Small electronics assemblers coat finished circuit boards with a clear lacquer against damp. Bare spots and splashes are hard to see, and checking by hand under a lamp is slow and uneven. The lacquer glows under ultraviolet light. These firms need an inline optical inspection machine for coated boards. It stands between two conveyors, takes in a board, inspects its top side under white and ultraviolet light, and passes it on. One person sets it up and reads the results at the front, standing, with a screen, keyboard and mouse that can be moved out of the way. Batches are short, so a change of board width must be quick and need no tools. Live parts must be out of reach without a key or tool.

The maker builds special machines. It can weld, bend, cut, machine, mould short runs and coat, and it buys castings, extrusions, circuit boards and standard components.

| Need | Target or limit |
|---|---|
| Volume | 60 a year |
| Works cost | 10,000 euros at most |
| Cabinet, without the operator's station | 700 wide along the line, 1,050 deep, 1,900 high (mm) |
| Mass | 250 kg at most |
| Boards | 60 to 350 mm wide, up to 300 mm long, up to 1 kg |
| Parts on the board | 50 mm tall above, 10 mm below |
| Line interface | signals to IPC-SMEMA-9851; boards 900 ±20 mm above the floor; only 5 mm at each edge may be touched |
| Smallest flaw | 0.2 mm |
| Inspection, largest board | 60 s |
| Change of width, end to end | 2 min |
| Supply | 230 V single phase, 1,100 W; air at 5 bar |
| Operator's station | monitor with VESA 100 holes; 100 N down at the keyboard, 30 N at the screen's edge |
| Room | up to 35 °C |
| Electrical safety | EN 60204-1 |

# The design

**What a 0.2 mm flaw asks of the camera**

I want at least five pixels across a 0.2 mm spot, so 0.04 mm a pixel. One fixed camera over a 300 x 350 mm board then needs 7,500 x 8,750 pixels, or 66 megapixels, which the cost aim rules out. It would also look past tall parts at a slant. From 700 mm up, a 50 mm part at the board's edge hides 50 x 175 / 650 = 13 mm of coating.

A small camera that steps over the board avoids the first and halves the second. A 5-megapixel camera with a 35 mm lens, about 180 mm above the board, sees an estimated 46 x 38 mm. That is about 0.02 mm a pixel. The largest board takes 7 x 10 = 70 pictures under each light. Near a picture's edge a 50 mm part still hides 50 x 23 / (225 - 50) = 7 mm, with the lens's pupil about 225 mm up, so the inspection program adds a picture of each such strip from straight above. The lens comes no nearer to the cabinet's front than 180 mm. With the front rail at 164 mm, just inside the side openings, it would stop 13 mm short of a board's front edge. The rail therefore stands at 178 mm, and the lens can stand over that edge too.

The belts could give one of the two motions, but a board lies loose on them and may slip. So the board stands still against two stops, and the head moves both ways: 330 mm along the line and 370 mm across it.

**A stiff core with a loose skin**

A shell that carries the gantry would have to be both stiff and accurate. I separate the jobs. A welded frame of 50 x 40 x 3 and 50 x 50 x 3 steel tube carries a 20 mm aluminium bed, and conveyor and gantry are bolted to the bed. The shell is 1.5 mm sheet, welded into one piece, lowered over the machine and held by four lugs. Their 11 mm holes take M6 screws, so the shell can be shifted to suit the lower door, which hangs on the frame. It stands 10.5 mm clear of the frame's tubes on each side, and the cabinet is 590 mm wide.

At 60 machines a year, patterns and moulds would not pay. Parts are sawn, laser-cut, bent, milled or turned, and even the acetal handle ends are milled.

**The bridge and its drives**

Four aluminium legs, 25 x 100 x 300 mm, carry two beams. As cantilevers their stiffness along the line is 4 x 3 x 70,000 x 130,200 / 300³ = 4,050 N/mm. The head is estimated at 3.3 kg, so a step at 5 m/s² pushes with 16 N and moves them 0.004 mm.

Bridge and head together are estimated at 15 kg. The same step needs 75 N. A 400 W servo of 1.27 N m on a ball screw of 20 mm lead gives 0.9 x 1.27 x 2π / 0.020 = 359 N. The head's 200 W motor gives 181 N. Full speed, 720 mm/s, takes 2,160 rpm from 3,000 rpm motors.

The hard case is a run past the end. The limit sensor trips 5 mm beyond the range and the drive must stop within 7 mm more: 0.72² / (2 x 0.007) = 37 m/s², or 555 N. The peak thrust is 1,074 N, and what is left must stop the screw and rotor. That isn't shown yet: the rotor's inertia and the delay of sensor and drive, which costs 0.7 mm a millisecond, have to be worked in. A urethane buffer waits at 14 mm.

Two screws would drive the bridge squarely, but cost a second screw and motor. I use one, on the right. With the head at the far left, a 5 m/s² step twists the bridge with 12 x 5 x 0.25 + 3.3 x 5 x 0.42 = 22 N m. The two right-hand carriages, 65 mm apart, take that as 340 N each; they are rated at 11.4 kN.

The bridge motor lies in line with its screw, at the front, where it can be reached through the upper door. The head's screw already ends 270 mm from the middle, and the wall is at 293.5 mm, so its 70 mm motor is folded back above the screw and drives by a toothed belt.

**Touching only 5 mm of board**

A wide belt or rollers would crush parts on the underside. Two 5 mm flat belts carry the board by its edges instead. Edge guides overhang the rails by 2.5 mm. Between the guides, nothing down to 12 mm below the board reaches more than 4.5 mm in from its edge. The guides' ends flare by 4 mm to catch a board that comes in aside. Flares 60 mm long would lie over the end idlers, which would then reach about 7 mm in under such a board. So the flares are 20 mm long, and the end idlers stand wholly behind them. The belts thus begin 41 mm inside the cabinet's wall. A board must be twice as long as the gap it crosses, or it tips: 82 mm plus twice the neighbour's part of the gap, which has still to be learnt. The lamp's underside is 65 mm above the belts, so 63 mm stays free over a 2 mm board.

The rear rail moves for width, on two 20 mm guide shafts. A motor would be quicker, but a handwheel costs less and needs no drive. Two Tr16 x 4 screws, linked by a toothed belt, push the rail. Its travel of 323 mm takes 81 turns. At the narrowest setting the rail faces are 56 mm apart, and the two stop brackets, each 27 mm deep, face each other with 2 mm between them.

**Two lights in one ring**

White and 365 nm LEDs sit on two ring boards below the lens, around its line of sight. The ultraviolet ring draws about 13 W, so it is flashed a tenth of the time and passes its heat through a thermal pad into an aluminium housing. Focus is a bought hand slide with 30 mm of travel, set once.

**Doors, live parts and the operator's arm**

The upper door hinges at the top, so it takes no floor space. It weighs about 4.3 kg, which gives 15 N m when level. Two 120 N gas springs on a 79 mm lever give 19 N m.

The electrical panel stands upright at the back of the lower bay. An opening in the left wall shows it and lets hands in during assembly. A 5 mm clear polycarbonate cover closes it with screws, and the lower door has a keyed lock. The isolator's terminals sit above the bed, where a hand can get in through the side openings. A cover bent from 2 mm polycarbonate encloses them, held by two screws and nuts. Its slot for the leads is 11 mm wide, which stops a 12 mm test finger but not its tapered tip. The isolator stands only 2 mm behind the sheet, so what the tip can touch has to be tested. The stop button or the upper door's switch makes both drives brake, then removes their torque 0.2 s later. A hand can still reach the moving head through the side openings, so each needs a shutter that closes too weakly to hurt a hand and is shut before the head may move; its cost and time have to be worked out. Its switch needs a safety circuit that halts the head's two drives and puts out the ultraviolet ring, but lets the belts and board stops run while it is open. The model below has neither the shutters nor this circuit yet, and they hold up its release.

The screen and keyboard ride on a 340 mm aluminium arm with a section of 44 x 20 mm. With 100 N at the tray's far edge and about 90 N of station, its root sees 100 x 544 + 90 x 304 = 81,800 N mm, or 28 MPa. The wall behind the arm's bracket sees about 100 N m, so a door jamb of 70 x 40 x 3 tube and an 8 mm threaded plate back it.

**Bought parts, cables and hoses**

Rails, ball screws, motors, bearings, belts, cylinders, optics and the electrical units, apart from the two ring boards, are standard. Cables rise through four bushed holes in the bed. They follow the head through two cable chains of 45 mm bend radius, with strain relief at the ends. Air passes a regulator and one valve to both stop cylinders.

**Building and servicing it**

Weld and coat the frame, then fit the wired electrical panel and the computer. Build the conveyor as a unit between its two upright plates, bolt it to the bed, set the bed on the frame, and add gantry and head. Nut housings, brackets and screw supports are tightened with the nut run up to them, so that the rails line them up. The shell goes over them, followed by the controls, the isolator's cover, the arm and the bay cover. Both servo motors come out through the upper door. For a belt change, the conveyor's drive shaft is drawn 80 mm to the rear.

**Check against the brief**

| Target | Verdict |
|---|---|
| 60 a year | No moulds or patterns to pay off; shop hours not costed |
| Works cost | Not costed; bought parts and shop hours have to be priced before release. Served by the small camera, single bridge screw, hand-set width and no moulds |
| Cabinet | Met: 610 wide over the feet, 938 deep from crank to isolator knob, 1,690 high |
| Mass | Estimated at 220 kg; to be weighed |
| Boards | Met: 50 to 373 mm wide; the head covers 300 mm from the stops. 1 kg met: even at a friction of 1 it takes 10 N x 15.5 mm = 0.16 N m of the belt motor's 0.6. Shortest length 82 mm plus twice the neighbour's part of the gap |
| Parts above and below | Met: 63 and 12 mm |
| Line interface | Height met: 905 mm. Edge met: 4.5 mm; signals and boards that come in aside to be tested |
| 0.2 mm flaw | On the board, ten pixels by estimate; to be tested. Missed on top of tall parts: at f/8, focused on the board, a 50 mm part's top blurs over 4.4 x 50 / 225 = 1 mm. That needs a driven focus slide with about 50 mm of travel and more pictures; room and time have to be worked out |
| 60 s | 70 x 0.4 s = 28 s by estimate, plus extra pictures and shutters; to be tested |
| Width in 2 min | 81 s at a turn a second; to be tested |
| Supply | Motors 600, computer 250, 24 V supply 120: 970 W before losses; to be measured. At 5 bar each stop cylinder pushes 56 N |
| Operator's station | VESA 100 holes met. Arm 28 MPa and monitor post 44 MPa, where their metals yield at about 240 and 355; the tray, its pivot and the sway to be tested |
| 35 °C room | Estimated 14 K rise in the bay, so 49 °C; to be checked against the ratings of drives, 24 V supply and computer, and tested. If one is rated lower, the bay needs more air |
| EN 60204-1 | The lower bay and the isolator's terminals need a key or tool; the finger protection of these terminals and the stop function to be tested. Keeping hands off the moving head is missed until the side openings have their shutters |

The trade-offs are known. Width takes many turns. The bridge is driven at one end only. The belts have no encoder, so sensors and stops place the board. The underside of a board is not inspected. Another matter is still open: the upper door has no guard lock, so the drives must brake as it opens. Their stopping time has to be set against the time a hand needs to reach the head; if it is too long, the door needs a guard lock.

design.py (build123d, millimetres) builds the pieces and their assembly, and ends with product, the parts list, where each made piece names the folder of its shop programs. Its other words: bodies: what moves as one, the first standing still; joins: how the copies of a body hold; joints: a tree, each at 0 in the pose drawn; stops: copies that meet at the end of a range; loops: pins that close a linkage; couples: gears, screws, belts and cables; cables: drawn only; order: each copy with the way it comes from, and how far; show: about six seconds of the product at work; carries: the load of its use; yearly: how many are made in a year; spec: the ratings, loads, sizes and flows of such a product; drives: what moves each axis; tools: tool points with their payload. Part 1 of 6:

FILE: design.py
"""Inline conformal coating inspection machine: cabinet, edge-belt conveyor, X-Y camera gantry and operator arm."""

import math
from functools import cache

from build123d import *


# ---------------------------------------------------------------- shell
WIDTH, DEPTH, HEIGHT = 590, 840, 1690
FLOOR_GAP = 120
SKIN = 1.5
INSIDE = WIDTH / 2 - SKIN
ROOF_R = 40
SEAM_Z = 905
SEAM_GAP = 1
HOOD_REAR_Z = 1600
OPENING_Y = (147, 617)  # the side openings; the right wall has only the conveyor's
CONVEYOR_OPENING_Z = (720, 1016)
BAY_OPENING_Z = (183, 638)
BAY_COVER_T, BAY_COVER_GAP = 5, 3  # a clear fixed guard over the live parts (EN 60204-1), just behind the wall; it comes out through the opening
BAY_COVER = tuple(high - low - 2 * BAY_COVER_GAP for low, high in (OPENING_Y, BAY_OPENING_Z))
BAY_COVER_HOLE, BAY_COVER_EDGE = 7.5, 15  # wide holes let it grow with heat
BAY_COVER_SCREWS = [(i * (BAY_COVER[0] / 2 - BAY_COVER_EDGE), j * (BAY_COVER[1] / 2 - BAY_COVER_EDGE)) for i in (-1, 0, 1) for j in (-1, 0, 1) if i or j]
BAY_POCKET, BAY_POCKET_PLAY = (25, 1.5), (0.4, 1.2)  # in the cover's back, for the lugs: length and depth; play a side at the middle and at the corner ones
BAY_SCREW = (5, 10, 11.8, 0.8)  # ISO 7380-2: thread, length, flange and its height
CONTROL_W, CONTROL_Z = 528, (734, 899)
CONTROL_SCREWS = [(x, z) for x in (-258, 258) for z in (746, 819, 892)]
LEDGE_W, LEDGE_H, LEDGE_T, LEDGE_HOLE = 30, 160, 4, 5
LUG_X, LUG_W, LUG_L, LUG_T, LUG_HOLE = 200, 30, 50, 4, 38  # the shell hangs on the base plate by four lugs
SHELL_SHIFT, LUG_BORE, WIDE_WASHER = 5, 11, (6.4, 17, 3)  # it is lowered so far in front of its place, and set to the doors within the lugs' bores
RIB, RIB_Y, RIB_Z = (15, 30, 2), (43, 837), 1240  # it stiffens the side wall beside the bridge
COVER_W, COVER_H, COVER_LAP = 510, 470, 20
COVER_Z = (470, 1080)
COVER_SCREWS = [(x, z) for x in (-245, 245) for z in (-200, 0, 200)]
FAN, FAN_T, FAN_PITCH, FAN_BORE, FAN_HUB = 120, 25, 105, 115, 42
FILTER_T, GUARD_T = 8, 3
ISOLATOR_AT, GLAND_AT, AIR_INLET_AT = (-120, 775), (-170, 205), (130, 205)
ISOLATOR, MAINS_CORD = (46, 50), 9
ISOLATOR_COVER = (2, 2, 40, 11)  # sheet, play, reach of its feet, and a slot for the leads that lets in no more than the tip of a 12 mm test finger
ISOLATOR_COVER_SCREWS = [(ISOLATOR_AT[0] + x, ISOLATOR_AT[1]) for x in (-34, 34)]
SMEMA_AT = [(60, 775), (120, 775)]
SMEMA_FLANGE, SMEMA_PITCH, SMEMA_CUT_OUT, SMEMA_THREAD = (36.5, 2.4), 28.6, 30.7, 23.8  # IPC-SMEMA-9851: CPC shell size 17, thread 15/16-20

# ---------------------------------------------------------------- frame
TUBE, POST_W, TUBE_WALL = 50, 40, 3  # posts and side rails are the narrower, which leaves 10.5 to the shell's sides
POST_X, POST_Y = 263, (27, 790)
CAP_T = 12
FRAME_TOP = 700
POST_L = FRAME_TOP - FLOOR_GAP - 2 * CAP_T
POST_Z = (FLOOR_GAP + FRAME_TOP) / 2
CROSS_L = 2 * POST_X - POST_W
SIDE_L = POST_Y[1] - POST_Y[0] - TUBE
FRAME_Y = (POST_Y[0] + POST_Y[1]) / 2
RING_Z = (FLOOR_GAP + TUBE / 2, FRAME_TOP - CAP_T - TUBE / 2)
BAY_Z = sum(RING_Z) / 2
PAN_T, PAN_FLANGE, PAN_LAP, PAN_PLAY = 2, 25, 20, 1.5  # it lies on the side rails, with play to posts and cross rails
PAN_Z = FLOOR_GAP + TUBE + PAN_T
PAN_SLOT, PAN_SLOT_AT = (110, 22), (-50, 705)
PAN_HOLE_AT = (-215, 345)
BAY_JAMB = (15, 30, 2)
BAY_LUG_W, BAY_LUG_L, BAY_LUG_T = 16, 48, 5  # its length counts from the screw
FOOT_INSET = (6, 11)
FOOT_D, FOOT_PAD, FOOT_CONE, FOOT_STEM = 96, 5, 26, 165
STRIKE, STRIKE_T, STRIKE_L = 20, 2, 40
BATTEN, BATTEN_AT, BATTEN_ANGLE = (330, 45, 18), (-132, 462), -31

# ---------------------------------------------------------------- doors
DOOR_GAP, DOOR_T = 2.5, 20
JAMB, JAMB_Z = (70, 40, 3), (SEAM_Z, 1648)
SILL = (40, 40, 3)
UPPER_X, UPPER_Z = INSIDE - JAMB[0], (952, 1644)  # the opening
LOWER_X, LOWER_Z = CROSS_L / 2, (FLOOR_GAP + TUBE, 558)
PIVOT_Y = 11
UPPER_PIVOT_Z = 1630
LOWER_PIVOT_X = LOWER_X - 20
BUSH_D, BUSH_COLLAR, BUSH_BORE = 8, 12, 5.2
PIVOT_BUSH = (1, 3.2)  # collar and journal lengths; the collar lies inside the door
WINDOW, WINDOW_R, WINDOW_Z, WINDOW_T, WINDOW_LAP = (312, 514), 45, 1310, 5, 22
WINDOW_STUDS = [(x, z) for x in (-167, 167) for z in (-190, 0, 190)] + [(x, z) for x in (-80, 80) for z in (-268, 268)]
HANDLE_Z, HANDLE_L, HANDLE_OUT, HANDLE_H, HANDLE_FOOT = 995, 368, 65, 36, 32
HANDLE_POCKET, HANDLE_SOLE = (14, 26, 26), 8  # the nut shows in the flank of each end, where a spanner holds it
BAR, BAR_L = (25, 30, 2), 264
BAR_SPIGOT, SPIGOT_PLAY = 15, 0.3
HANDLE_SCREW_X = (HANDLE_L - HANDLE_FOOT) / 2
STRUT_L, STRUT_EYE, STRUT_TUBE, STRUT_PISTON = 265, 6, (16, 146), 138  # gas spring 6/15
STRUT_DOOR, STRUT_FRAME = (25, UPPER_PIVOT_Z - 80), (30, UPPER_PIVOT_Z - 259)  # y and z of its pins
RIVET_NUTS = {5: (7, 10, 1, 12, 5.5), 6: (9, 13, 1.5, 14, 6.5)}  # hole, head, its height, body and thread
STRUT_BUSH = (11, 6.3)
STRUT_X = UPPER_X - RIVET_NUTS[5][2] - STRUT_BUSH[0] - STRUT_BUSH[1] / 2
STRUT_LUG_T, STRUT_LUG_H, STRUT_LUG_FOOT = 4, 24, 80
STOP_ANGLE, STOP_ANGLE_T, STOP_ANGLE_L, STOP_ANGLE_Y, STOP_ANGLE_Z = 15, 2, 330, 24, 1190
SEAL_W, SEAL_T = 12, 6
CATCH, CATCH_BLOCK, CATCH_EAR, CATCH_PITCH, CATCH_SLOT, CATCH_POLES = (32, 13, 13), 15, 3, 24, (6, 3.5), (11, 9, 0.8)  # magnetic catch
CATCH_Z, CATCH_PLATE = 1000, (14, 24, 2)
CATCH_SCREW_Y = (CATCH[1] + CATCH_POLES[2]) / 2
SWITCH, SWITCH_X, SWITCH_PITCH, SWITCH_Y = (36, 13, 26), -190, 22, 29  # coded magnetic door switch
LOCK_AT, LOCK_HEAD, LOCK_D = (-205, 352), (30, 4), 22
LOCK_KNOB, LOCK_WING = (28, 18), (22, 8, 12)  # the wing hangs down: its reach, the width of its tip and its height
LOCK_FLATS, CAM = 20, (33, 14, 3)
LOCK_GRIP = DOOR_T + 0.5 + STRIKE_T
BUTTON_Z, STOP_BUTTON_X, BUTTON_X, BUTTON_D, LEGEND = 819, -205, (-155, -117), 22, (46, 1)

# ---------------------------------------------------------------- bed and gantry
BASE_T, BASE_Y = 20, (3, 815)
BASE_Z = FRAME_TOP + BASE_T
BASE_X = POST_X + POST_W / 2
CABLE_HOLES, CABLE_HOLE_D = [(-200, 735), (150, 735), (-90, 75), (215, 95)], 40
BED_EARTHS = [(-150, 770), (-215, 110), (205, 690)]  # for the lead from the terminal row, and those to the front and the rear rail
LEG_T, LEG_W, LEG_H, LEG_SCREW = 25, 100, 300, 30
LEG_X = BASE_X - LEG_T / 2
LEG_Y = (OPENING_Y[0] - LEG_W / 2, OPENING_Y[1] + LEG_W / 2)
DOWEL_D, DOWEL_L = 5, 16
Y_BEAM_W, Y_BEAM_H, Y_BEAM_Y = 60, 40, (47, 823)
Y_BEAM_X, RAIL_INSET = BASE_X - Y_BEAM_W / 2, 10
Y_RAIL_X = Y_BEAM_X - RAIL_INSET
Y_TOP = BASE_Z + LEG_H + Y_BEAM_H
# Past each end of travel: the limit switches at 5, the drive stops from 720 mm/s within 7, the buffer is met at 14 and can give 7 before any metal meets.
X_TRAVEL, Y_TRAVEL, OVERRUN, LIMIT_TRIP = 330, 370, 14, 5
RAIL_W, RAIL_PITCH, RAIL_SINK, GROOVE = 15, 60, 5.3, 2  # profile rail, size 15
Y_RAIL_L, X_RAIL_L = 550, 460
Y_RAIL_HOLES, X_RAIL_HOLES = ([RAIL_PITCH * (k - (count - 1) / 2) for k in range(count)] for count in (9, 8))
BLOCK_W, BLOCK_H, BLOCK_PITCH = 34, 28, 26
BLOCK_TOP = BLOCK_H - GROOVE
Y_BLOCK, X_BLOCK = (61.4, 39.4, (-BLOCK_PITCH / 2, BLOCK_PITCH / 2)), (40, 23, (0,))  # carriages: length, that of the steel body, rows of screws
Y_BLOCK_SPACING, X_BLOCK_SPACING = 65, 42
Y_BLOCK_HOLES, X_BLOCK_HOLES = ([(c + a, b) for c in (-spacing / 2, spacing / 2) for a in size[2] for b in (-BLOCK_PITCH / 2, BLOCK_PITCH / 2)]
                                for size, spacing in ((Y_BLOCK, Y_BLOCK_SPACING), (X_BLOCK, X_BLOCK_SPACING)))
SADDLE_L, SADDLE_T, SADDLE_Y, SADDLE_LIP, SADDLE_SCREW_Y = 130, 15, 514, 6, Y_BLOCK_SPACING / 2
BEAM_L, BEAM_T, BEAM_H, BEAM_SCREW, BEAM_GRIP, BEAM_NOTCH = 564, 40, 110, 21, 33, (22, 36)
BEAM_Y = SADDLE_Y - SADDLE_L / 2 + SADDLE_LIP  # its front face
BEAM_Z = Y_TOP + BLOCK_TOP + SADDLE_T - GROOVE  # its underside
BEAM_SCREW_Y = SADDLE_Y - SADDLE_SCREW_Y - BEAM_Y
X_RAIL_Z = (23, 88)
BEAM_POCKET, BEAM_POCKET_X, BEAM_POCKET_Z = (95, 72, 20), (-165, -55, 55, 165), 51
SCREW_D, SCREW_LEAD, JOURNAL_L, Y_END_L, X_END_L = 16, 20, 28, 15, 21  # ball screw 16 x 20, and its drive ends
NUT_D, NUT_L, NUT_FLANGE, NUT_PCD = 32, 45, 10, 42
NUT_HOLES = [(NUT_PCD / 2 * math.cos(math.radians(a)), NUT_PCD / 2 * math.sin(math.radians(a))) for a in (30, 150, 210, 330)]
HOUSING_W, HOUSING_H, HOUSING_SCREW, HOUSING_SCREW_S = 56, 44, 22, 26
AXIS_H = BLOCK_TOP + SADDLE_T + HOUSING_H / 2
BUFFER_D, BUFFER_L, BUFFER_DROP = 14, 15, (HOUSING_H + SADDLE_T) / 2
SHELF_W = 54
Y_THREAD = Y_TRAVEL + SADDLE_L + 2 * (BUFFER_L + OVERRUN)
X_THREAD = X_TRAVEL + SHELF_W + 2 * (BUFFER_L + OVERRUN)
Y_SHOULDER, X_SHOULDER = SADDLE_Y - Y_THREAD / 2, X_THREAD / 2
Y_NUT, X_NUT = Y_THREAD / 2 + SADDLE_SCREW_Y - HOUSING_SCREW_S, X_THREAD / 2 - 11  # from the fixed bearing to the housing's face
MOTOR, MOTOR_PILOT, MOTOR_PCD, MOTOR_SHAFT, MOTOR_FLANGE = 60, 50, 70, (14, 30), 6  # servo flange 60
MOTOR_HOLES = [(x, y) for x in (-MOTOR_PCD / 8**0.5, MOTOR_PCD / 8**0.5) for y in (-MOTOR_PCD / 8**0.5, MOTOR_PCD / 8**0.5)]
Y_MOTOR_L, X_MOTOR_L, MOTOR_PLUGS, MOTOR_PLUG_H = 86, 70, (16, 44), 12
BRACKET_L = JOURNAL_L + Y_END_L + 2 + MOTOR_SHAFT[1]
MOTOR_WALL, BEARING_NIP, BRACKET_FLOOR, NUT_SPACER = 12, 0.3, 26, 6
BEARING_WALL, BEARING_WALL_W = 16 - BEARING_NIP, 48  # two bearings 7001; on Y the wall is narrow, so that the X carriages clear it
BEARING_SHOULDER, SHOULDER_BORE = 4, 23  # a boss in front of the wall, on which the outer rings bear
COUPLING, COUPLING_S = (32, 35, 4, 11), 30  # outside, length, clamp screw and its distance from the axis
Y_BRACKET_SCREWS = [(x, s) for s in (-52, -28) for x in (-22, 22)]  # across, and along from the fixed bearing
EAR_T, EAR_SCREW, EAR_EDGE = 15, 14, 8
X_BRACKET_W, X_BRACKET_EARS, X_BRACKET_BRIDGE, X_MOTOR_WALL = 66, (-44, 22), (24, 34), 8
X_BRACKET_SCREWS = [(x, s) for s in (X_BRACKET_EARS[0] + EAR_EDGE, X_BRACKET_EARS[1] - EAR_EDGE) for x in (-EAR_SCREW, EAR_SCREW)]
X_MOTOR_RISE, X_MOTOR_SLIDE = 67.5, 4  # the X motor lies above its screw, and slides up to tension its belt
X_MOTOR_S = MOTOR_SHAFT[1] - JOURNAL_L - X_END_L
SUPPORT_W, SUPPORT_T, SUPPORT_L = 44, 12, 30
COVER_T, BEARING_COVER_HOLES = 5, [(x, y) for x in (-16, 16) for y in (-16, 16)]
SENSOR, SENSOR_FACE, SENSOR_SINK, HOME_OFFSET = (27, 12, 7), 7, 3.2, 35
DOG, DOG_L, Y_DOG_X, X_DOG_Y = 7, 17, 23, 32  # the Y sensors stand 10 from the steel carriages
LIMIT = LIMIT_TRIP + (SENSOR_FACE + DOG) / 2
Y_SENSORS, X_SENSORS = ([middle + s for s in (-travel / 2 - LIMIT, HOME_OFFSET - travel / 2, travel / 2 + LIMIT)] for middle, travel in ((SADDLE_Y, Y_TRAVEL), (0, X_TRAVEL)))
SENSOR_LEADS, SENSOR_HOLE, SENSOR_HOLE_D = (-1, 1, 1), 32, 8  # the end at which each Y sensor has its screw and its lead, and the lead's hole in the beam
CHAIN_D, CHAIN_R, CHAIN_END, CHAIN_PITCH, CHAIN_GRIP, CHAIN_COMB = 18, 45, (30, 30, 20), 18, 3, 8
CHAIN_LANES = [(-3, -3), (3, -3), (0, 2.5), (-5.5, 2.5), (5.5, 2.5), (-3, 6), (0, 6.5), (3, 6)]  # where the cables lie in a chain
X_TRAY, X_TRAY_W, X_TRAY_Z, X_TRAY_SCREWS, X_TRAY_SCREW_Z, TRAY_SHEET = (-50, 215), 58, 57, (-30, 80, 190), 96, 2
X_CHAIN_Y, X_CHAIN_FIXED, X_CHAIN_MOVING = 73, -17, 12
Y_CHAIN_X, Y_CHAIN_FIXED, Y_TRAY, Y_TRAY_Y, Y_TRAY_H = -245, 525, (40, 20), 500, 273
CHAIN_POST = (40, 30, Y_TRAY_H - TRAY_SHEET)
CHAIN_POST_Y = Y_BEAM_Y[1] - CHAIN_POST[1] / 2
CHAIN_POST_SCREWS, Y_TRAY_SCREWS = (-10, 10), [(x, y) for x in (-10, 10) for y in (-8, 8)]
MAST_X, MAST_T, MAST_DEEP, MAST_FOOT, MAST_RIB, MAST_RELIEF = -220, 3, 63, (40, 10, 100), 25, 9  # its foot: width, and from and to what height
MAST_SCREWS, MAST_CHAIN_Y = [(-244, 20), (-244, 82)], 31
MAST_H = Y_TOP + Y_TRAY_H + 2 * CHAIN_R - BEAM_Z

# ---------------------------------------------------------------- optical head
LENS_AHEAD, FOCUS_TRAVEL = 90, 30  # the lens runs from y = 180 to 550 and sees 19 more each way: the widest board lies from 181 to 554
PLATE_W, PLATE_T, PLATE_Z = 68, 12, (-82, BEAM_H + BLOCK_TOP)  # heights from the bridge beam's underside; the light passes under the Y beams
PLATE_FRONT = BLOCK_TOP + PLATE_T
SHELF_SCREWS = (-20, -7, 7, 20)
STAGE, STAGE_T, STAGE_Z, STAGE_SCREW, TABLE = (40, 100), 8, 76, 44, (50, 50, 20)
CAMERA, LENS = (29, 42), (36, 70)  # at f/8 the lens sees a board sharp that is bowed by 2, so the board lies loose on its belts
ADAPTER_H, ADAPTER_T = 40, LENS_AHEAD - PLATE_FRONT - TABLE[2] - CAMERA[0] / 2
ADAPTER_SCREWS = [(x, y) for x in (-20, 20) for y in (-12, 12)]
CAMERA_SCREWS = [(x, y) for x in (-9, 9) for y in (-10, 10)]
HOOD_DEEP, HOOD_H, HOOD_SCREW_PITCH = 78, 175, 133
HOOD_Z = PLATE_Z[1] - HOOD_H / 2
HOOD_SCREWS_Z = [HOOD_Z + s * HOOD_SCREW_PITCH / 2 for s in (-1, 1)]
LIGHT_D, LIGHT_H, LIGHT_BORE, LIGHT_TOP, LIGHT_LEDGE, LIGHT_BRACKET_T, LIGHT_BRACKET_SCREW = 100, 37, 46, 8, 20, 10, 24
LIGHT_SCREW_R, LIGHT_PILOT = 43, 50
WHITE_RING, UV_RING, BOARD_T = (46, 72), (68, 94), 1.6
THERMAL_PAD = (73, 94, 0.5)
UV_DEPTH = LIGHT_LEDGE + THERMAL_PAD[2]
RING_SCREW_ANGLES, RING_LEAD_ANGLE = (30, 150, 270), 90
SOCKET_R, SOCKET_WELL, SOCKET_H, LIGHT_PLUG = 35, (17, 7), 10, (10, 30)  # the lights' M8 socket; both rings' leads meet in the well under it
LIGHT_LEAD_D, LEAD_CLIP_AT, LEAD_CLIP_CABLE = 4, (-20, -5), (-9, 4)

# ---------------------------------------------------------------- conveyor
BELT_Z, BELT_W, BELT_T, BELT_Y = 905, 5, 1, 3.25
FRONT_RAIL_Y, REAR_RAIL_Y, LEAST_WIDTH, BOARD_PLAY = 178, 553, 50, 1  # the lens can stand over a board's front edge
CONVEYOR_L, CONVEYOR_T, CONVEYOR_H, RAIL_TOP = 576, 10, 55, -2  # a board that comes in low or aside passes over the rail
GUIDE_W, GUIDE_H, GUIDE_LEAD, GUIDE_SCREWS = 16, 10, (20, 4), (-180, -60, 60, 180)
GUIDE_OVERHANG, GUIDE_REBATE = 2.5, 0.3  # so that nothing under a board reaches further than 4.5 from its edge (SMEMA: 5)
IDLER_D, IDLER_FLANGE, IDLER_W, IDLER_LIP = 20, 21.6, 6.7, 0.7
IDLER_SCREW, SUNK_HEAD = (9, 1, 14), 6.72  # thin head and its length; head of ISO 10642 M3
TENSIONER, SNUB_IDLER, GUIDE_IDLER = (254, -11), (22, -32), (-195, -29)  # the end idlers stay behind the guides' flares
IDLERS = [TENSIONER, (-TENSIONER[0], TENSIONER[1]), SNUB_IDLER, (-SNUB_IDLER[0], SNUB_IDLER[1]), GUIDE_IDLER]
TENSION_TRAVEL, NUT_POCKET = 6, 7  # of the end idler that tensions the belt, and the depth of its nut's pocket
STRIP, STRIP_SCREWS, STRIP_Z = (476, 6, 10), (-225, -75, 75, 225), -6
GUARD, GUARD_SCREWS_Z = (22, 7, 31), (-48, -32)
GUARD_X = CONVEYOR_L / 2 - GUARD[0] / 2
EYE, EYE_X, EYE_Z, EYE_PITCH = (26, 12, 16), (-229, -125, 229), -32, 18
RAIL_SCREW_Z, YOKE_SCREW_X, BLOCK_SCREW = -44, 70, 30
RAIL_EARTH = (240, -17)
SHAFT_X, SHAFT_Z, SHAFT_D, SHAFT_SOCKET = 175, 770, 20, 6
RAIL_SCREWS_X = [s * x for s in (-1, 1) for x in (YOKE_SCREW_X, SHAFT_X - BLOCK_SCREW, SHAFT_X + BLOCK_SCREW)]
RAIL_BLOCK, RAIL_BLOCK_Z = (84, 50), (735, 885)
BALL_BUSH, BALL_BUSH_FLANGE, BALL_BUSH_PCD, BALL_BUSH_SINK = (32, 42), (54, 8), 43, 5.1
COLLAR, STEPPER_COUPLING = (40, 14, 5, 14.5), (24, 26, 3, 7.5)  # as COUPLING
WIDTH_PLATE_L, WIDTH_PLATE_T, WIDTH_PLATE_H, WIDTH_PLATE_SCREWS, WIDTH_PLATE_DOWELS = 514, 15, 152, (-205, -45, 45, 205), (-135, 135)
DOWEL_SLOT = (2, DOWEL_D + 0.05)  # one dowel places the width plate, and the other only aims it; travel and width of its slot
WIDTH_PLATE_HOLE = (239, 745, 22)
WIDTH_PLATE_Y = (FRONT_RAIL_Y - CONVEYOR_T, OPENING_Y[1])  # their inner faces
SPAN = WIDTH_PLATE_Y[1] - WIDTH_PLATE_Y[0]
LEAD_X, LEAD_PITCH, LEAD_END, LEAD_FLAT = 99, 4, 60, 44  # lead screws Tr16 x 4
END_PLAY = 0.2  # at each shoulder of lead screws and drive shaft
LEAD_NUT, LEAD_NUT_FLANGE, LEAD_NUT_PCD = (22, 32), (44, 8), 33
YOKE_L, YOKE_T, YOKE_Z = 250, 15, (742, 880)
DRIVE_Z, DRIVE_SQUARE, DRIVE_END, PULLEY_D = 825, 8, 33, 30
BEARING_PROUD = 3  # the drive shaft's front bearing stands out of its plate and centres the motor's mount
PULLEY_HUB, PULLEY_SEAT, PULLEY_L, PULLEY_SCREW_Z = 19, 15, 23.25, 9
PULLEY_FACE, PULLEY_SQUARE = BELT_W + 0.5, DRIVE_SQUARE + 0.15
PULLEY_GROOVE, SHAFT_GROOVE, CLIP_GROOVE = 14.3, 9.6, 1.3  # circlips DIN 471 for 15 and 10
STEPPER, STEPPER_L, STEPPER_FLANGE, STEPPER_PITCH, STEPPER_PILOT = 56.4, 56, 5, 47.14, 38.1  # NEMA 23
MOUNT_L, MOUNT_WEB, COUPLING_Z, SHAFT_CAP_W = 40, 3, 7, 62
STEPPER_HOLES = [(x, y) for x in (-STEPPER_PITCH / 2, STEPPER_PITCH / 2) for y in (-STEPPER_PITCH / 2, STEPPER_PITCH / 2)]
TEETH, TOOTH_PITCH, TIMING_PULLEY_L, TIMING_BELT_AT, TIMING_HUB = 30, 3, 20.2, 13.85, (5, 7.5)  # HTD 3M; the hub's wall and length
PITCH_R, BELT_INSIDE, BELT_BACK = TEETH * TOOTH_PITCH / (2 * math.pi), 0.38, 0.8
FLAT = 0.5  # on the shafts, under the pulleys' set screws
ROLLER, ROLLER_DROP, ROLLER_TRAVEL, ROLLER_SPACER = (16, 10), 6, 10, 10  # it tensions the belt between the lead screws
TIMING_Y = (151, 129)
WHEEL_X, WHEEL_D, WHEEL_OUT, CRANK_R, CRANK_L = 159, 100, 22, 38, 52
WHEEL_BLOCK, WHEEL_BLOCK_Y, WHEEL_BLOCK_LIP, WHEEL_BLOCK_SCREW = (44, 44, 72), 40, 3, 14
WHEEL_BLOCK_BORE = 9  # the block slides in these holes to tension its belt
WHEEL_SEAT, WHEEL_COLLAR, WHEEL_THREAD, KEY, KEY_SEAT = 28, 4, 9, (3, 16), 3.2
BOARD_L, BOARD_X = 300, 15
BOARD_W = REAR_RAIL_Y - FRONT_RAIL_Y - 2 * GUIDE_OVERHANG - BOARD_PLAY
FINGER_D, FINGER_L, FINGER_GRIP, STOP_STROKE, STOP_Y = 10, 40.5, 24, 20, 14  # one on each rail; drawn in, the finger stands 12 under the board
STOP_X = BOARD_X + BOARD_L / 2 + FINGER_D / 2 + 0.5  # a board's leading edge stops under the end of the lens's travel
STOP_BRACKET, STOP_BRACKET_Z, STOP_SCREW = (48, 27, 14), -57, (18, -50)
FINGER_GUIDE, FINGER_PLAY = (14, 43), 0.08  # the bracket's boss takes the board's blow off the cylinder's rod
CYLINDER, CYLINDER_L, CYLINDER_ROD, CYLINDER_PORTS = 25, 55, 4.5, (-49, -11)
CYLINDER_HOLES = [(x, y) for x in (-8, 8) for y in (-8, 8)]

# ---------------------------------------------------------------- operator station
ARM_X, ARM_Y, ARM_Z = 254, -32, 1148
ARM_PLATE, ARM_LUG_T, ARM_FORK = (58, 8, 106), 8, 64
ARM_SCREWS = [(x, z) for x in (-18, 18) for z in (-20, 20)]
NUT_PLATE, PLUG_WELD = (50, 90, 8), (10, 36)  # behind the arm's bracket; diameter and height of its plug welds
ARM_L, ARM_W, ARM_BAR, ARM_HUB_L, ARM_ANGLE = 340, 44, (9, 29), 36, -53
ARM_HEEL = -ARM_Y - ARM_PLATE[1]
ARM_WASHER, ARM_CLIPS = 2.5, (85, 205)
WAVE_GAP, ARM_SCREW_SINK = 0.7, 3.5
TRAY_PIN, TRAY_PIN_R, TRAY_PIN_DEPTH, TRAY_STUD = (8, 20), 36, 14, 35
ARM_HUB_H = ARM_FORK - ARM_WASHER - WAVE_GAP
GROMMET_HOLE = 20
CABLE_EXIT_Z, CABLE_EXIT_D, BUNDLE_D, CLIP_CABLE = 1029, 22, 12, (-12, -12)
TRAY, TRAY_T, TRAY_LIP, TRAY_ANGLE, TRAY_SWING, TRAY_WASHER = (480, 155), 5, 20, -78, 60, 2
TRAY_FRONT, TRAY_BEND_R, TRAY_TAB = -115, 7.5, (116, 104)  # the tab carries the monitor's post
STAND_W, STAND_FOOT, STAND_KNEE, STAND_H = 106, (28, 100), (127, 132), 416
STAND_HEAD = 134
STAND_SCREWS = [(x, y) for x in (-40, 40) for y in (66, 90)]
MONITOR, MONITOR_Z, BEZEL = (400, 336, 40), 349, 16
VESA = [(x, y) for x in (-50, 50) for y in (-50, 50)]  # VESA 100
KEYBOARD, KEYBOARD_AT, KEY_PITCH = (340, 135), (-68, -44), 19
MOUSE, MOUSE_AT = (62, 105, 38), (171, -56)

# ---------------------------------------------------------------- electrics
PANEL, PANEL_T = (548, 440), 4
PANEL_SCREWS = [(x, y) for x in (-POST_X, POST_X) for y in (-190, 190)]
DUCT, DUCT_X, DUCT_Y, DUCT_SCREW = (255, 40, 50), -58, (-124, 78), 100
DUCT_SLOTS, DUCT_SLOT_PITCH, DUCT_FLOOR, DUCT_WALL, TERMINAL_Z = 20, 12.5, 3, 2, 22
DIN_RAILS, DIN_SCREW_INSET = [(-58, -19, 280), (170, 165, 150)], 8  # DIN rail 35 x 7.5: x, y, length
POWER_MODULES = {"Terminal row": (-158, 50, 60, 45, 8), "Breaker": (-113, 36, 84, 68, 2), "Contactor": (-70, 45, 78, 80, 5),
                 "Safety relay": (-23, 45, 100, 110, 8), "Power supply": (22, 40, 125, 110, 6), "Light controller": (62, 35, 90, 60, 6)}  # x, width, height, depth, terminals a side
SIGNAL_MODULES = {"IO module": (150, 100, 90, 60, 16), "SMEMA relays": (222, 40, 90, 70, 7)}
MODULES = POWER_MODULES | SIGNAL_MODULES
SERVO_DRIVE, SERVO_DRIVE_AT = (45, 150, 135), [(125, -20), (195, -20)]
DRIVE_PLUGS, DRIVE_PLUG_H = {"mains": -60, "STO": -36, "EtherCAT": -12, "I/O": 12, "encoder": 36, "motor": 60}, 14
STEPPER_DRIVER, STEPPER_DRIVER_AT = (98, 75, 34), (-100, 160)
MAINS_FILTER, MAINS_FILTER_AT = (70, 50, 32), (40, 160)
VALVE, VALVE_AT = (66, 22, 32), (125, -150)
REGULATOR, REGULATOR_AT = (40, 40, 40), (205, -170)
UNIT_EAR, EAR_SHEET = 6, 2  # from a unit's case to the screw in its ear, and the ear's thickness
EARTH_AT = (-215, -60)
PAN_EARTHS, REAR_EARTH, JAMB_EARTH = [(-170, 720), (140, 80)], (-110, 205), (-250, 1600)  # welded earth studs
UPPER_EARTH, LOWER_EARTH = (-150, 1610), (170, 215)
PC, PC_AT = (150, 300, 250), (140, 260)
PC_SCREWS = [(x, y) for x in (-84, 84) for y in (-120, 120)]

# ---------------------------------------------------------------- standard sizes
PITCH = {3: 0.5, 4: 0.7, 5: 0.8, 6: 1, 8: 1.25, 10: 1.5, 16: 2}
TAP_DRILL = {3: 2.5, 4: 3.3, 5: 4.2, 6: 5, 8: 6.8, 10: 8.5, 16: 14}
TAP_DEPTH = {3: 8, 4: 12, 5: 12, 6: 14, 8: 18}
CLEAR = {3: 3.4, 4: 4.5, 5: 5.5, 6: 6.6, 8: 9, 10: 11}
COUNTERBORE = {3: 6.5, 4: 8, 5: 9.5, 6: 11, 8: 14.5}
CAP_HEAD = {3: (5.5, 2.5), 4: (7, 3), 5: (8.5, 4), 6: (10, 5), 8: (13, 6), 10: (16, 8)}  # ISO 4762: diameter, key
BUTTON_HEAD = {3: (5.7, 1.65, 2), 4: (7.6, 2.2, 2.5), 5: (9.5, 2.75, 3), 6: (10.5, 3.3, 4)}  # ISO 7380: diameter, height, key
BEARINGS = {"625": (5, 8.5, 16, 5), "608": (8, 12.5, 22, 7), "6000": (10, 15.1, 26, 8), "7001": (12, 17.1, 28, 8), "6902": (15, 19.2, 28, 7)}  # bore, inner ring, outside, width
NUTS = {3: (5.5, 2.4), 4: (7, 3.2), 5: (8, 4.7), 6: (10, 5.2), 12: (18, 6), 16: (24, 14.8)}  # ISO 4032, M12 x 1 ISO 4035: across flats, height
LOCKING_NUTS = {4: (7, 3.2, 5), 5: (8, 4.7, 6.2), 8: (13, 6.8, 9.2), 10: (16, 8.4, 11.4)}  # ISO 10511: across flats, hexagon, height
PANEL_NUTS = {8: (10, 2), 14: (17, 4), 20: (24, 3), 22: (26, 2.5)}
LEAD_IN, PRESS, BEARING_PRESS, CLINCH_HOLE = 0.5, 0.03, 0.015, 5.4
LEG_SINK, PLATE_SINK, SADDLE_SINK, CARRIAGE_SINK, CYLINDER_SINK, RAIL_SINK_M5, HEAD_SINK = 9, 7, 7.2, 4.2, 4.5, 5.2, 4.5  # counterbores

UP, DOWN, LEFT, RIGHT, FRONT, BACK = (0, 0, 1), (0, 0, -1), (-1, 0, 0), (1, 0, 0), (0, -1, 0), (0, 1, 0)
ON_BASE = (Align.CENTER, Align.CENTER, Align.MIN)
HANGING = (Align.CENTER, Align.CENTER, Align.MAX)


# ================================================================ features
def at(point, z=UP, x=None):
    """A place at point whose z axis points that way."""
    return Location(Plane(point, x or (BACK if z in (LEFT, RIGHT) else RIGHT), z))


def polar(radius, angle):
    return radius * math.cos(math.radians(angle)), radius * math.sin(math.radians(angle))


def block(x, y, z, mode=Mode.ADD):
    """A box between the given limits."""
    with Locations((min(x), min(y), min(z))):
        Box(abs(x[1] - x[0]), abs(y[1] - y[0]), abs(z[1] - z[0]), align=Align.MIN, mode=mode)


def both(size):
    return -size / 2, size / 2


def boss(d, z0, z1, mode=Mode.ADD):
    with Locations((0, 0, min(z0, z1))):
        Cylinder(d / 2, abs(z1 - z0), align=ON_BASE, mode=mode)


def hexagon(across_flats, z0, z1, mode=Mode.ADD):
    with BuildSketch(Plane.XY.offset(z0)) as section:
        RegularPolygon(across_flats / 2, 6, major_radius=False)
    extrude(section.sketch, amount=z1 - z0, mode=mode)


def drill(d, spots, face, depth):
    """Holes into the face that looks that way."""
    with Locations(*[at(spot, face) for spot in spots]):
        Cylinder(d / 2, depth, align=HANGING, mode=Mode.SUBTRACT)


def tap(m, spots, face, depth=None):
    """Blind tapped holes, drilled three pitches deeper than their thread."""
    depth = depth or TAP_DEPTH[m]
    drill(m, spots, face, depth)
    drill(TAP_DRILL[m], spots, face, depth + 3 * PITCH[m])


def dowel_hole(d, spots, face, depth):
    """Blind reamed holes, drilled 1 deeper than the reamer goes."""
    drill(d, spots, face, depth)
    drill(round(d) - 0.2, spots, face, depth + 1)


def counterbore(m, spots, face, through, sink):
    drill(CLEAR[m], spots, face, through)
    drill(COUNTERBORE[m], spots, face, sink)


def seat(d, spots, face, depth):
    """Fitted bores with a lead-in."""
    drill(d, spots, face, depth)
    with Locations(*[at(spot, face) for spot in spots]):
        Cone(d / 2, d / 2 + LEAD_IN, LEAD_IN, align=HANGING, mode=Mode.SUBTRACT)


def shaft_flat(d, z0, z1):
    """On the +x side of a shaft along z, for a set screw."""
    block((d / 2 - FLAT, d), both(d), (z0, z1), Mode.SUBTRACT)


def turned(*points):
    """The half section of a round piece, as (radius, z) points, to be revolved about z."""
    with BuildSketch(Plane.XZ) as half:
        Polygon(*points, align=None)
    return half.sketch


def folded(plane, points, t, r):
    """The section of bent sheet: the points run along one face, and the metal lies to their left."""
    line = [Vector(*p) for p in points]
    normals = [(b - a).normalized().rotate(Axis.Z, 90) for a, b in zip(line, line[1:])]
    corners = [p + (a + b) * t / (1 + a.dot(b)) for p, a, b in zip(line[1:], normals, normals[1:])]
    with BuildSketch(plane) as section:
        Polygon(*line, line[-1] + normals[-1] * t, *corners[::-1], line[0] + normals[0] * t, align=None)
        for p, q, a, b in zip(line[1:], corners, normals, normals[1:]):
            outer, inner = (p, q) if a.cross(b).Z > 0 else (q, p)
            fillet(section.vertices().sort_by_distance(outer)[0], r + t)
            fillet(section.vertices().sort_by_distance(inner)[0], r)
    return section.sketch


def pan(w, h, depth, t):
    """A sheet with four flanges: its outer face lies on z = 0, the flanges point to -z."""
    relief = 2 * t + 0.5
    for plane, across, along in ((Plane.XZ, w, h), (Plane.YZ, h, w)):
        section = folded(plane, [(across / 2, -depth), (across / 2, 0), (-across / 2, 0), (-across / 2, -depth)], t, t)
        extrude(section, amount=along / 2 - relief, both=True)


def tube_radius(wall):
    return 2 * wall - 1


def tube(w, h, wall, length):
    """Hollow section along z, about the origin."""
    with BuildSketch() as section:
        RectangleRounded(w, h, tube_radius(wall))
        RectangleRounded(w - 2 * wall, h - 2 * wall, tube_radius(wall) - wall, mode=Mode.SUBTRACT)
    extrude(section.sketch, amount=length / 2, both=True)


def angle_bar(leg, t, length):
    block((0, leg), (0, t), both(length))
    block((0, t), (0, leg), both(length))


def flat(spots, z=0):
    return [(x, y, z) for x, y in spots]


def ring_screws(ring):
    return [polar(sum(ring) / 4, a) for a in RING_SCREW_ANGLES]


def ring_lead(ring):
    return polar(sum(ring) / 4, RING_LEAD_ANGLE)


def circle_of_four(pcd):
    return [polar(pcd / 2, a) for a in (45, 135, 225, 315)]


def bay_lug_at(x, y):
    """At a screw of the bay cover; its x axis points to the jamb or rail."""
    return at((x, y, 0), UP, (x, 0, 0) if x else (0, y, 0))


def unit_ears(size, upright=False):
    """The two screws of a unit on the electrical panel."""
    return [(0, s * (size[1] / 2 + UNIT_EAR)) if upright else (s * (size[0] / 2 + UNIT_EAR), 0) for s in (-1, 1)]


# ================================================================ frame
def make_post():
    with BuildPart() as post:
        tube(POST_W, TUBE, TUBE_WALL, POST_L)
        drill(RIVET_NUTS[6][0], [(0, -TUBE / 2, BAY_Z + z - POST_Z) for x, z in PANEL_SCREWS if x > 0], FRONT, TUBE_WALL)
    return post.part


def make_side_rail():
    with BuildPart() as rail:
        tube(POST_W, TUBE, TUBE_WALL, SIDE_L)
        drill(4, [(0, -TUBE / 2, 0)], FRONT, TUBE_WALL)  # vent for welding
    return rail.part


def make_cross_rail():
    with BuildPart() as rail:
        tube(TUBE, TUBE, TUBE_WALL, CROSS_L)
        drill(RIVET_NUTS[5][0], [(PIVOT_Y - POST_Y[0], TUBE / 2, LOWER_PIVOT_X)], BACK, TUBE)  # lower door's pivot, and vent
    return rail.part


def make_bay_jamb():
    with BuildPart() as jamb:
        tube(*BAY_JAMB, RING_Z[1] - RING_Z[0] - TUBE)
        drill(4, [(BAY_JAMB[0] / 2, 0, 0)], RIGHT, BAY_JAMB[2])  # vent for welding
    return jamb.part


def make_bay_lug():
    """Its screw lies at the origin; its tail laps on the outside of a bay jamb or side rail."""
    with BuildPart() as lug:
        with BuildSketch():
            Rectangle(BAY_LUG_L, BAY_LUG_W, align=(Align.MIN, Align.CENTER))
            Circle(BAY_LUG_W / 2)
        extrude(amount=BAY_LUG_T)
        drill(BAY_SCREW[0], [(0, 0, BAY_LUG_T)], UP, BAY_LUG_T)
    return lug.part


def post_end(m, spot):
    """It is welded on the end of the tube, and need not fit into it."""
    with BuildPart() as end:
        with BuildSketch():
            RectangleRounded(POST_W, TUBE, tube_radius(TUBE_WALL))
        extrude(amount=CAP_T)
        drill(m, [(*spot, CAP_T)], UP, CAP_T)
    return end.part


def make_foot_plate():
    return post_end(16, FOOT_INSET)


def make_post_cap():
    return post_end(10, (0, 0))


def make_floor_pan():
    with BuildPart() as floor:
        end = SIDE_L / 2 - PAN_PLAY
        extrude(folded(Plane.YZ, [(end, -PAN_FLANGE), (end, 0), (-end, 0), (-end, -PAN_FLANGE)], PAN_T, PAN_T), amount=CROSS_L / 2 - PAN_PLAY, both=True)
        block(both(CROSS_L + 2 * PAN_LAP), both(2 * (end - 3 * PAN_T)), (-PAN_T, 0))
        with BuildSketch():
            with Locations((PAN_SLOT_AT[0], PAN_SLOT_AT[1] - FRAME_Y)):
                SlotOverall(*PAN_SLOT)
        extrude(amount=-PAN_T, mode=Mode.SUBTRACT)
        drill(GROMMET_HOLE, [(PAN_HOLE_AT[0], PAN_HOLE_AT[1] - FRAME_Y, 0)], UP, PAN_T)
        drill(CLINCH_HOLE, [(PC_AT[0] + x, PC_AT[1] - FRAME_Y + y, 0) for x, y in PC_SCREWS], UP, PAN_T)
    return floor.part


def make_lock_strike():
    with BuildPart() as strike:
        angle_bar(STRIKE, STRIKE_T, STRIKE_L)
    return strike.part


# ================================================================ shell: flat panels lie in XY, y up, the outer face on z = 0
SMEMA_HOLES = circle_of_four(SMEMA_PITCH * 2**0.5)
SMEMA_SCREWS = [(x + a, z + b) for x, z in SMEMA_AT for a, b in SMEMA_HOLES]


def side_panel(*openings):
    with BuildPart() as panel:
        with BuildSketch() as outline:
            with Locations((0, FLOOR_GAP)):
                Rectangle(DEPTH, HEIGHT - FLOOR_GAP, align=Align.MIN)
            fillet(outline.vertices().group_by(Axis.Y)[-1], ROOF_R)
            for low, high in openings:
                with Locations((OPENING_Y[0], low)):
                    RectangleRounded(OPENING_Y[1] - OPENING_Y[0], high - low, 2, align=Align.MIN, mode=Mode.SUBTRACT)
        extrude(amount=-SKIN)
    return panel.part


def make_left_side_panel():
    return side_panel(CONVEYOR_OPENING_Z, BAY_OPENING_Z)


def make_right_side_panel():
    return side_panel(CONVEYOR_OPENING_Z)


def make_bay_cover():
    """The four middle lugs centre it by their pockets, and carry it while the screws go in."""
    with BuildPart() as cover:
        with BuildSketch():
            RectangleRounded(*BAY_COVER, 3)
        extrude(amount=BAY_COVER_T)
        drill(BAY_COVER_HOLE, flat(BAY_COVER_SCREWS, BAY_COVER_T), UP, BAY_COVER_T)
        with BuildSketch():
            for x, y in BAY_COVER_SCREWS:
                with Locations(bay_lug_at(x, y) * Pos(BAY_COVER_EDGE, 0)):
                    RectangleRounded(2 * BAY_POCKET[0], BAY_LUG_W + 2 * BAY_POCKET_PLAY[1 if x and y else 0], 4.5)
        extrude(amount=BAY_POCKET[1], mode=Mode.SUBTRACT)
    return cover.part


def make_side_rib():
    with BuildPart() as rib:
        tube(*RIB, RIB_Y[1] - RIB_Y[0])
    return rib.part


def make_front_panel():
    with BuildPart() as panel:
        block((-INSIDE, INSIDE), (FLOOR_GAP, SEAM_Z - SEAM_GAP), (-SKIN, 0))
        block((-LOWER_X, LOWER_X), LOWER_Z, (-SKIN, 0), Mode.SUBTRACT)
        block(both(CONTROL_W + 2 * SEAM_GAP), (CONTROL_Z[0] - SEAM_GAP, SEAM_Z), (-SKIN, 0), Mode.SUBTRACT)
    return panel.part


def make_hood():
    with BuildPart() as hood:
        section = folded(Plane.YZ, [(DEPTH, HOOD_REAR_Z), (DEPTH, HEIGHT), (0, HEIGHT), (0, SEAM_Z)], SKIN, ROOF_R - SKIN)
        extrude(section, amount=INSIDE, both=True)
        block((-UPPER_X, UPPER_X), (0, SKIN), UPPER_Z, Mode.SUBTRACT)
        drill(CLEAR[6], [(ARM_X + x, 0, ARM_Z + z) for x, z in ARM_SCREWS], FRONT, SKIN)
        drill(GROMMET_HOLE, [(ARM_X, 0, CABLE_EXIT_Z)], FRONT, SKIN)
    return hood.part


def make_rear_panel():
    with BuildPart() as panel:
        block((-INSIDE, INSIDE), (FLOOR_GAP, HOOD_REAR_Z), (-SKIN, 0))
        with BuildSketch():
            with Locations(*[(0, z) for z in COVER_Z]):
                RectangleRounded(COVER_W - 2 * COVER_LAP, COVER_H - 2 * COVER_LAP, 10)
        extrude(amount=-SKIN, mode=Mode.SUBTRACT)
        drill(CLINCH_HOLE, [(x, mid + z, 0) for mid in COVER_Z for x, z in COVER_SCREWS], UP, SKIN)
        for d, spots in ((22.3, [ISOLATOR_AT]), (SMEMA_CUT_OUT, SMEMA_AT), (CLEAR[3], SMEMA_SCREWS), (20.3, [GLAND_AT]), (14.3, [AIR_INLET_AT]), (CLEAR[4], ISOLATOR_COVER_SCREWS)):
            drill(d, flat(spots), UP, SKIN)
    return panel.part


def make_rear_cover():
    with BuildPart() as cover:
        with BuildSketch():
            RectangleRounded(COVER_W, COVER_H, 8)
            Circle(FAN_BORE / 2, mode=Mode.SUBTRACT)
        extrude(amount=SKIN)
        drill(CLEAR[4], flat(COVER_SCREWS + circle_of_four(FAN_PITCH * 2**0.5), SKIN), UP, SKIN)
    return cover.part


def make_isolator_cover():
    """Bent sheet over the isolator, with its feet on the rear panel at z = 0; the slot lets both leads in from below."""
    t, play, foot, slot = ISOLATOR_COVER
    half, high = ISOLATOR[0] / 2 + play, ISOLATOR[1] + play
    end = half - t - 0.5
    with BuildPart() as cover:
        extrude(folded(Plane.XZ, [(-foot, 0), (-half, 0), (-half, high), (half, high), (half, 0), (foot, 0)], t, t), amount=end, both=True)
        extrude(folded(Plane.YZ, [(-half, 0), (-half, high), (half, high), (half, 0)], t, t), amount=end, both=True)
        block(both(slot), (-half - t, slot / 2), (0, high + t), Mode.SUBTRACT)
        drill(CLEAR[4], [(x - ISOLATOR_AT[0], 0, t) for x, _ in ISOLATOR_COVER_SCREWS], UP, t)
    return cover.part


def make_control_panel():
    with BuildPart() as panel:
        with BuildSketch():
            with Locations((0, sum(CONTROL_Z) / 2)):
                RectangleRounded(CONTROL_W, CONTROL_Z[1] - CONTROL_Z[0], 1)
        extrude(amount=-SKIN)
        drill(CLEAR[4], flat(CONTROL_SCREWS), UP, SKIN)
        drill(BUTTON_D + 0.3, [(x, BUTTON_Z, 0) for x in (STOP_BUTTON_X, *BUTTON_X)], UP, SKIN)  # 22 mm control units
        drill(30, [(WHEEL_X, SHAFT_Z, 0)], UP, SKIN)
    return panel.part


def make_panel_ledge():
    with BuildPart() as ledge:
        with BuildSketch():
            RectangleRounded(LEDGE_W, LEDGE_H, 2)
        extrude(amount=-LEDGE_T)
        drill(4, [(-LEDGE_HOLE, z - BUTTON_Z, 0) for x, z in CONTROL_SCREWS if x > 0], UP, LEDGE_T)
    return ledge.part

def make_shell_lug():
    with BuildPart() as lug:
        block(both(LUG_W), (0, LUG_L), (0, LUG_T))
        fillet(lug.edges().filter_by(Axis.Z).group_by(Axis.Y)[-1], 10)
        drill(LUG_BORE, [(0, LUG_HOLE, LUG_T)], UP, LUG_T)
    return lug.part


def make_door_jamb():
    w, deep, wall = JAMB
    mid_y, mid_z, arm_x = SKIN + deep / 2, sum(JAMB_Z) / 2, ARM_X - (UPPER_X + w / 2)
    with BuildPart() as jamb:
        tube(w, deep, wall, JAMB_Z[1] - JAMB_Z[0])
        drill(RIVET_NUTS[5][0], [(w / 2, y - mid_y, z - mid_z) for y, z in ((PIVOT_Y, UPPER_PIVOT_Z), STRUT_FRAME)], RIGHT, w)
        drill(3, [(w / 2, DOOR_T + CATCH_SCREW_Y - mid_y, CATCH_Z + z - mid_z) for z in both(CATCH_PITCH)], RIGHT, w)
        drill(CLEAR[6], [(arm_x + x, -deep / 2, ARM_Z + z - mid_z) for x, z in ARM_SCREWS], FRONT, wall)
        drill(PLUG_WELD[0], [(arm_x, -deep / 2, ARM_Z + s * PLUG_WELD[1] - mid_z) for s in (-1, 1)], FRONT, wall)
        drill(CABLE_EXIT_D, [(arm_x, -deep / 2, CABLE_EXIT_Z - mid_z)], FRONT, wall)
    return jamb.part


def make_nut_plate():
    with BuildPart() as plate:
        with BuildSketch():
            RectangleRounded(*NUT_PLATE[:2], 4)
        extrude(amount=-NUT_PLATE[2])
        drill(6, flat(ARM_SCREWS), UP, NUT_PLATE[2])
    return plate.part


def make_door_sill():
    with BuildPart() as sill:
        tube(*SILL, 2 * UPPER_X)
        drill(3, [(SWITCH_Y - SKIN - SILL[0] / 2, SILL[1] / 2, SWITCH_X + s) for s in both(SWITCH_PITCH)], BACK, SILL[2])
    return sill.part


def make_door_stop():
    with BuildPart() as stop:
        angle_bar(STOP_ANGLE, STOP_ANGLE_T, STOP_ANGLE_L)
    return stop.part


# ================================================================ doors
def make_upper_door():
    w, h, mid = 2 * (UPPER_X - DOOR_GAP), UPPER_Z[1] - UPPER_Z[0] - 2 * DOOR_GAP, sum(UPPER_Z) / 2
    with BuildPart() as door:
        pan(w, h, DOOR_T, SKIN)
        with BuildSketch():
            with Locations((0, WINDOW_Z - mid)):
                RectangleRounded(*WINDOW, WINDOW_R)
        extrude(amount=-SKIN, mode=Mode.SUBTRACT)
        drill(CLEAR[6], [(x, HANDLE_Z - mid, 0) for x in (-HANDLE_SCREW_X, HANDLE_SCREW_X)], UP, SKIN)
        drill(BUSH_D + 0.3, [(w / 2, UPPER_PIVOT_Z - mid, -PIVOT_Y)], RIGHT, w)
        drill(CLEAR[3], [(SWITCH_X + s, -h / 2, -PIVOT_Y) for s in both(SWITCH_PITCH)], FRONT, SKIN)
    return door.part


def make_lower_door():
    w, h, mid = 2 * (LOWER_X - DOOR_GAP), LOWER_Z[1] - LOWER_Z[0] - 2 * DOOR_GAP, sum(LOWER_Z) / 2
    with BuildPart() as door:
        pan(w, h, DOOR_T, SKIN)
        with BuildSketch():  # its two flats keep the lock from turning
            with Locations((LOCK_AT[0], LOCK_AT[1] - mid)):
                Circle((LOCK_D + 0.4) / 2)
                Rectangle(LOCK_FLATS + 0.3, 2 * LOCK_D, mode=Mode.INTERSECT)
        extrude(amount=-SKIN, mode=Mode.SUBTRACT)
        drill(BUSH_D + 0.3, [(LOWER_PIVOT_X, h / 2, -PIVOT_Y)], BACK, h)
    return door.part


def make_window():
    with BuildPart() as window:
        with BuildSketch():
            RectangleRounded(WINDOW[0] + 2 * WINDOW_LAP, WINDOW[1] + 2 * WINDOW_LAP, 10)
        extrude(amount=-WINDOW_T)
        drill(6.5, flat(WINDOW_STUDS), UP, WINDOW_T)
    return window.part


def make_window_frame():
    with BuildPart() as frame:
        with BuildSketch():
            RectangleRounded(WINDOW[0] + 2 * WINDOW_LAP, WINDOW[1] + 2 * WINDOW_LAP, 10)
            RectangleRounded(*WINDOW, WINDOW_R, mode=Mode.SUBTRACT)
        extrude(amount=-SKIN)
        drill(CLEAR[4], flat(WINDOW_STUDS), UP, SKIN)
    return frame.part


def make_handle_end():
    """The right end: its foot stands on y = 0 about the screw."""
    inner, outer, bar_end = -HANDLE_FOOT / 2, HANDLE_FOOT / 2, BAR_L / 2 - HANDLE_SCREW_X
    deep, high, wall = BAR
    with BuildPart() as end:
        with BuildSketch() as plan:
            Polygon((inner, 0), (inner, deep + 4 - HANDLE_OUT), (bar_end, deep + 4 - HANDLE_OUT), (bar_end, -HANDLE_OUT), (outer, -HANDLE_OUT), (outer, 0), align=None)
            fillet(plan.vertices().sort_by_distance((outer, -HANDLE_OUT))[0], 20)
            fillet(plan.vertices().sort_by_distance((inner, deep + 4 - HANDLE_OUT))[0], 10)
        extrude(amount=HANDLE_H / 2, both=True)
        with BuildSketch(Plane.YZ.offset(bar_end)):  # spigot for the bar
            with Locations((2 + deep / 2 - HANDLE_OUT, 0)):
                RectangleRounded(deep - 2 * wall - SPIGOT_PLAY, high - 2 * wall - SPIGOT_PLAY, 1.5)
        extrude(amount=-BAR_SPIGOT)
        with BuildSketch(Plane.YZ.offset(outer)):
            with Locations((-HANDLE_SOLE - HANDLE_POCKET[0] / 2, 0)):
                RectangleRounded(*HANDLE_POCKET[:2], 3.2)
        extrude(amount=-HANDLE_POCKET[2], mode=Mode.SUBTRACT)
        drill(CLEAR[6], [(0, 0, 0)], BACK, HANDLE_SOLE)
    return end.part


def make_handle_bar():
    with BuildPart() as bar:
        tube(*BAR, BAR_L)
    return bar.part


def bush(collar, journal):
    r, bore = BUSH_D / 2, BUSH_BORE / 2
    with BuildPart() as part:
        revolve(turned((bore, 0), (BUSH_COLLAR / 2, 0), (BUSH_COLLAR / 2, collar), (r, collar), (r, collar + journal - 0.3), (r - 0.3, collar + journal), (bore, collar + journal)))
    return part.part


def make_pivot_bush():
    return bush(*PIVOT_BUSH)


def make_strut_bush():
    return bush(*STRUT_BUSH)


def make_strut_lug():
    skin, foot, head = SKIN - STRUT_DOOR[0], STRUT_LUG_FOOT / 2, STRUT_LUG_H / 2
    with BuildPart() as lug:
        with BuildSketch():
            Polygon((skin, -foot), (skin + 6, -foot), (0, -head), (0, head), (skin + 6, foot), (skin, foot), align=None)
            Circle(head)
        extrude(amount=-STRUT_LUG_T)
        drill(CLEAR[5], [(0, 0, 0)], UP, STRUT_LUG_T)
    return lug.part


def make_catch_plate():
    with BuildPart() as plate:
        Box(*CATCH_PLATE, align=ON_BASE)
    return plate.part


# ================================================================ bed and gantry
LEGS = [(x, y) for x in (-LEG_X, LEG_X) for y in LEG_Y]
LEG_SCREWS = [(x, y + s) for x, y in LEGS for s in (-LEG_SCREW, LEG_SCREW)]
POSTS = [(x, y) for x in (-POST_X, POST_X) for y in POST_Y]
LUG_SCREWS = [(x, y) for y in (SKIN + LUG_HOLE, DEPTH - SKIN - LUG_HOLE) for x in (-LUG_X, LUG_X)]
FRONT_PLATE_SCREWS = [(x, WIDTH_PLATE_Y[0] - WIDTH_PLATE_T / 2) for x in WIDTH_PLATE_SCREWS]
REAR_PLATE_SCREWS = [(x, WIDTH_PLATE_Y[1] + WIDTH_PLATE_T / 2) for x in WIDTH_PLATE_SCREWS]
WHEEL_BLOCK_SCREWS = [(WHEEL_X + s, WHEEL_BLOCK_Y + WHEEL_BLOCK[1] / 2) for s in (-WHEEL_BLOCK_SCREW, WHEEL_BLOCK_SCREW)]
PLATE_DOWELS = [(x, WIDTH_PLATE_Y[0] - WIDTH_PLATE_T / 2) for x in WIDTH_PLATE_DOWELS]  # the guide shafts locate the rear plate
SUPPORT_SCREWS = [(x, SUPPORT_L - EAR_EDGE) for x in (-EAR_SCREW, EAR_SCREW)]


def rail_groove(plane, length):
    with BuildSketch(plane) as groove:
        RectangleRounded(length + 12, RAIL_W + 0.05, 5)
    extrude(groove.sketch, amount=-GROOVE, mode=Mode.SUBTRACT)


def make_base_plate():
    with BuildPart() as plate:
        block((-BASE_X, BASE_X), BASE_Y, (0, BASE_T))
        drill(CLEAR[10], flat(POSTS, BASE_T), UP, BASE_T)
        drill(6, flat(LUG_SCREWS, BASE_T), UP, BASE_T)
        drill(4, flat(BED_EARTHS, BASE_T), UP, BASE_T)
        drill(WHEEL_BLOCK_BORE, flat(WHEEL_BLOCK_SCREWS, BASE_T), UP, BASE_T)
        seat(CABLE_HOLE_D, flat(CABLE_HOLES, BASE_T), UP, BASE_T)
        dowel_hole(DOWEL_D - PRESS, flat(LEGS + PLATE_DOWELS, BASE_T), UP, DOWEL_L / 2)
        counterbore(8, flat(LEG_SCREWS), DOWN, BASE_T, LEG_SINK)
        counterbore(6, flat(FRONT_PLATE_SCREWS + REAR_PLATE_SCREWS), DOWN, BASE_T, PLATE_SINK)
    return plate.part


def make_riser_leg():
    with BuildPart() as leg:
        block(both(LEG_T), both(LEG_W), (0, LEG_H))
        for z, face in ((0, DOWN), (LEG_H, UP)):
            tap(8, [(0, s, z) for s in (-LEG_SCREW, LEG_SCREW)], face)
            drill(DOWEL_D + 0.02, [(0, 0, z)], face, DOWEL_L / 2 + 2)
    return leg.part
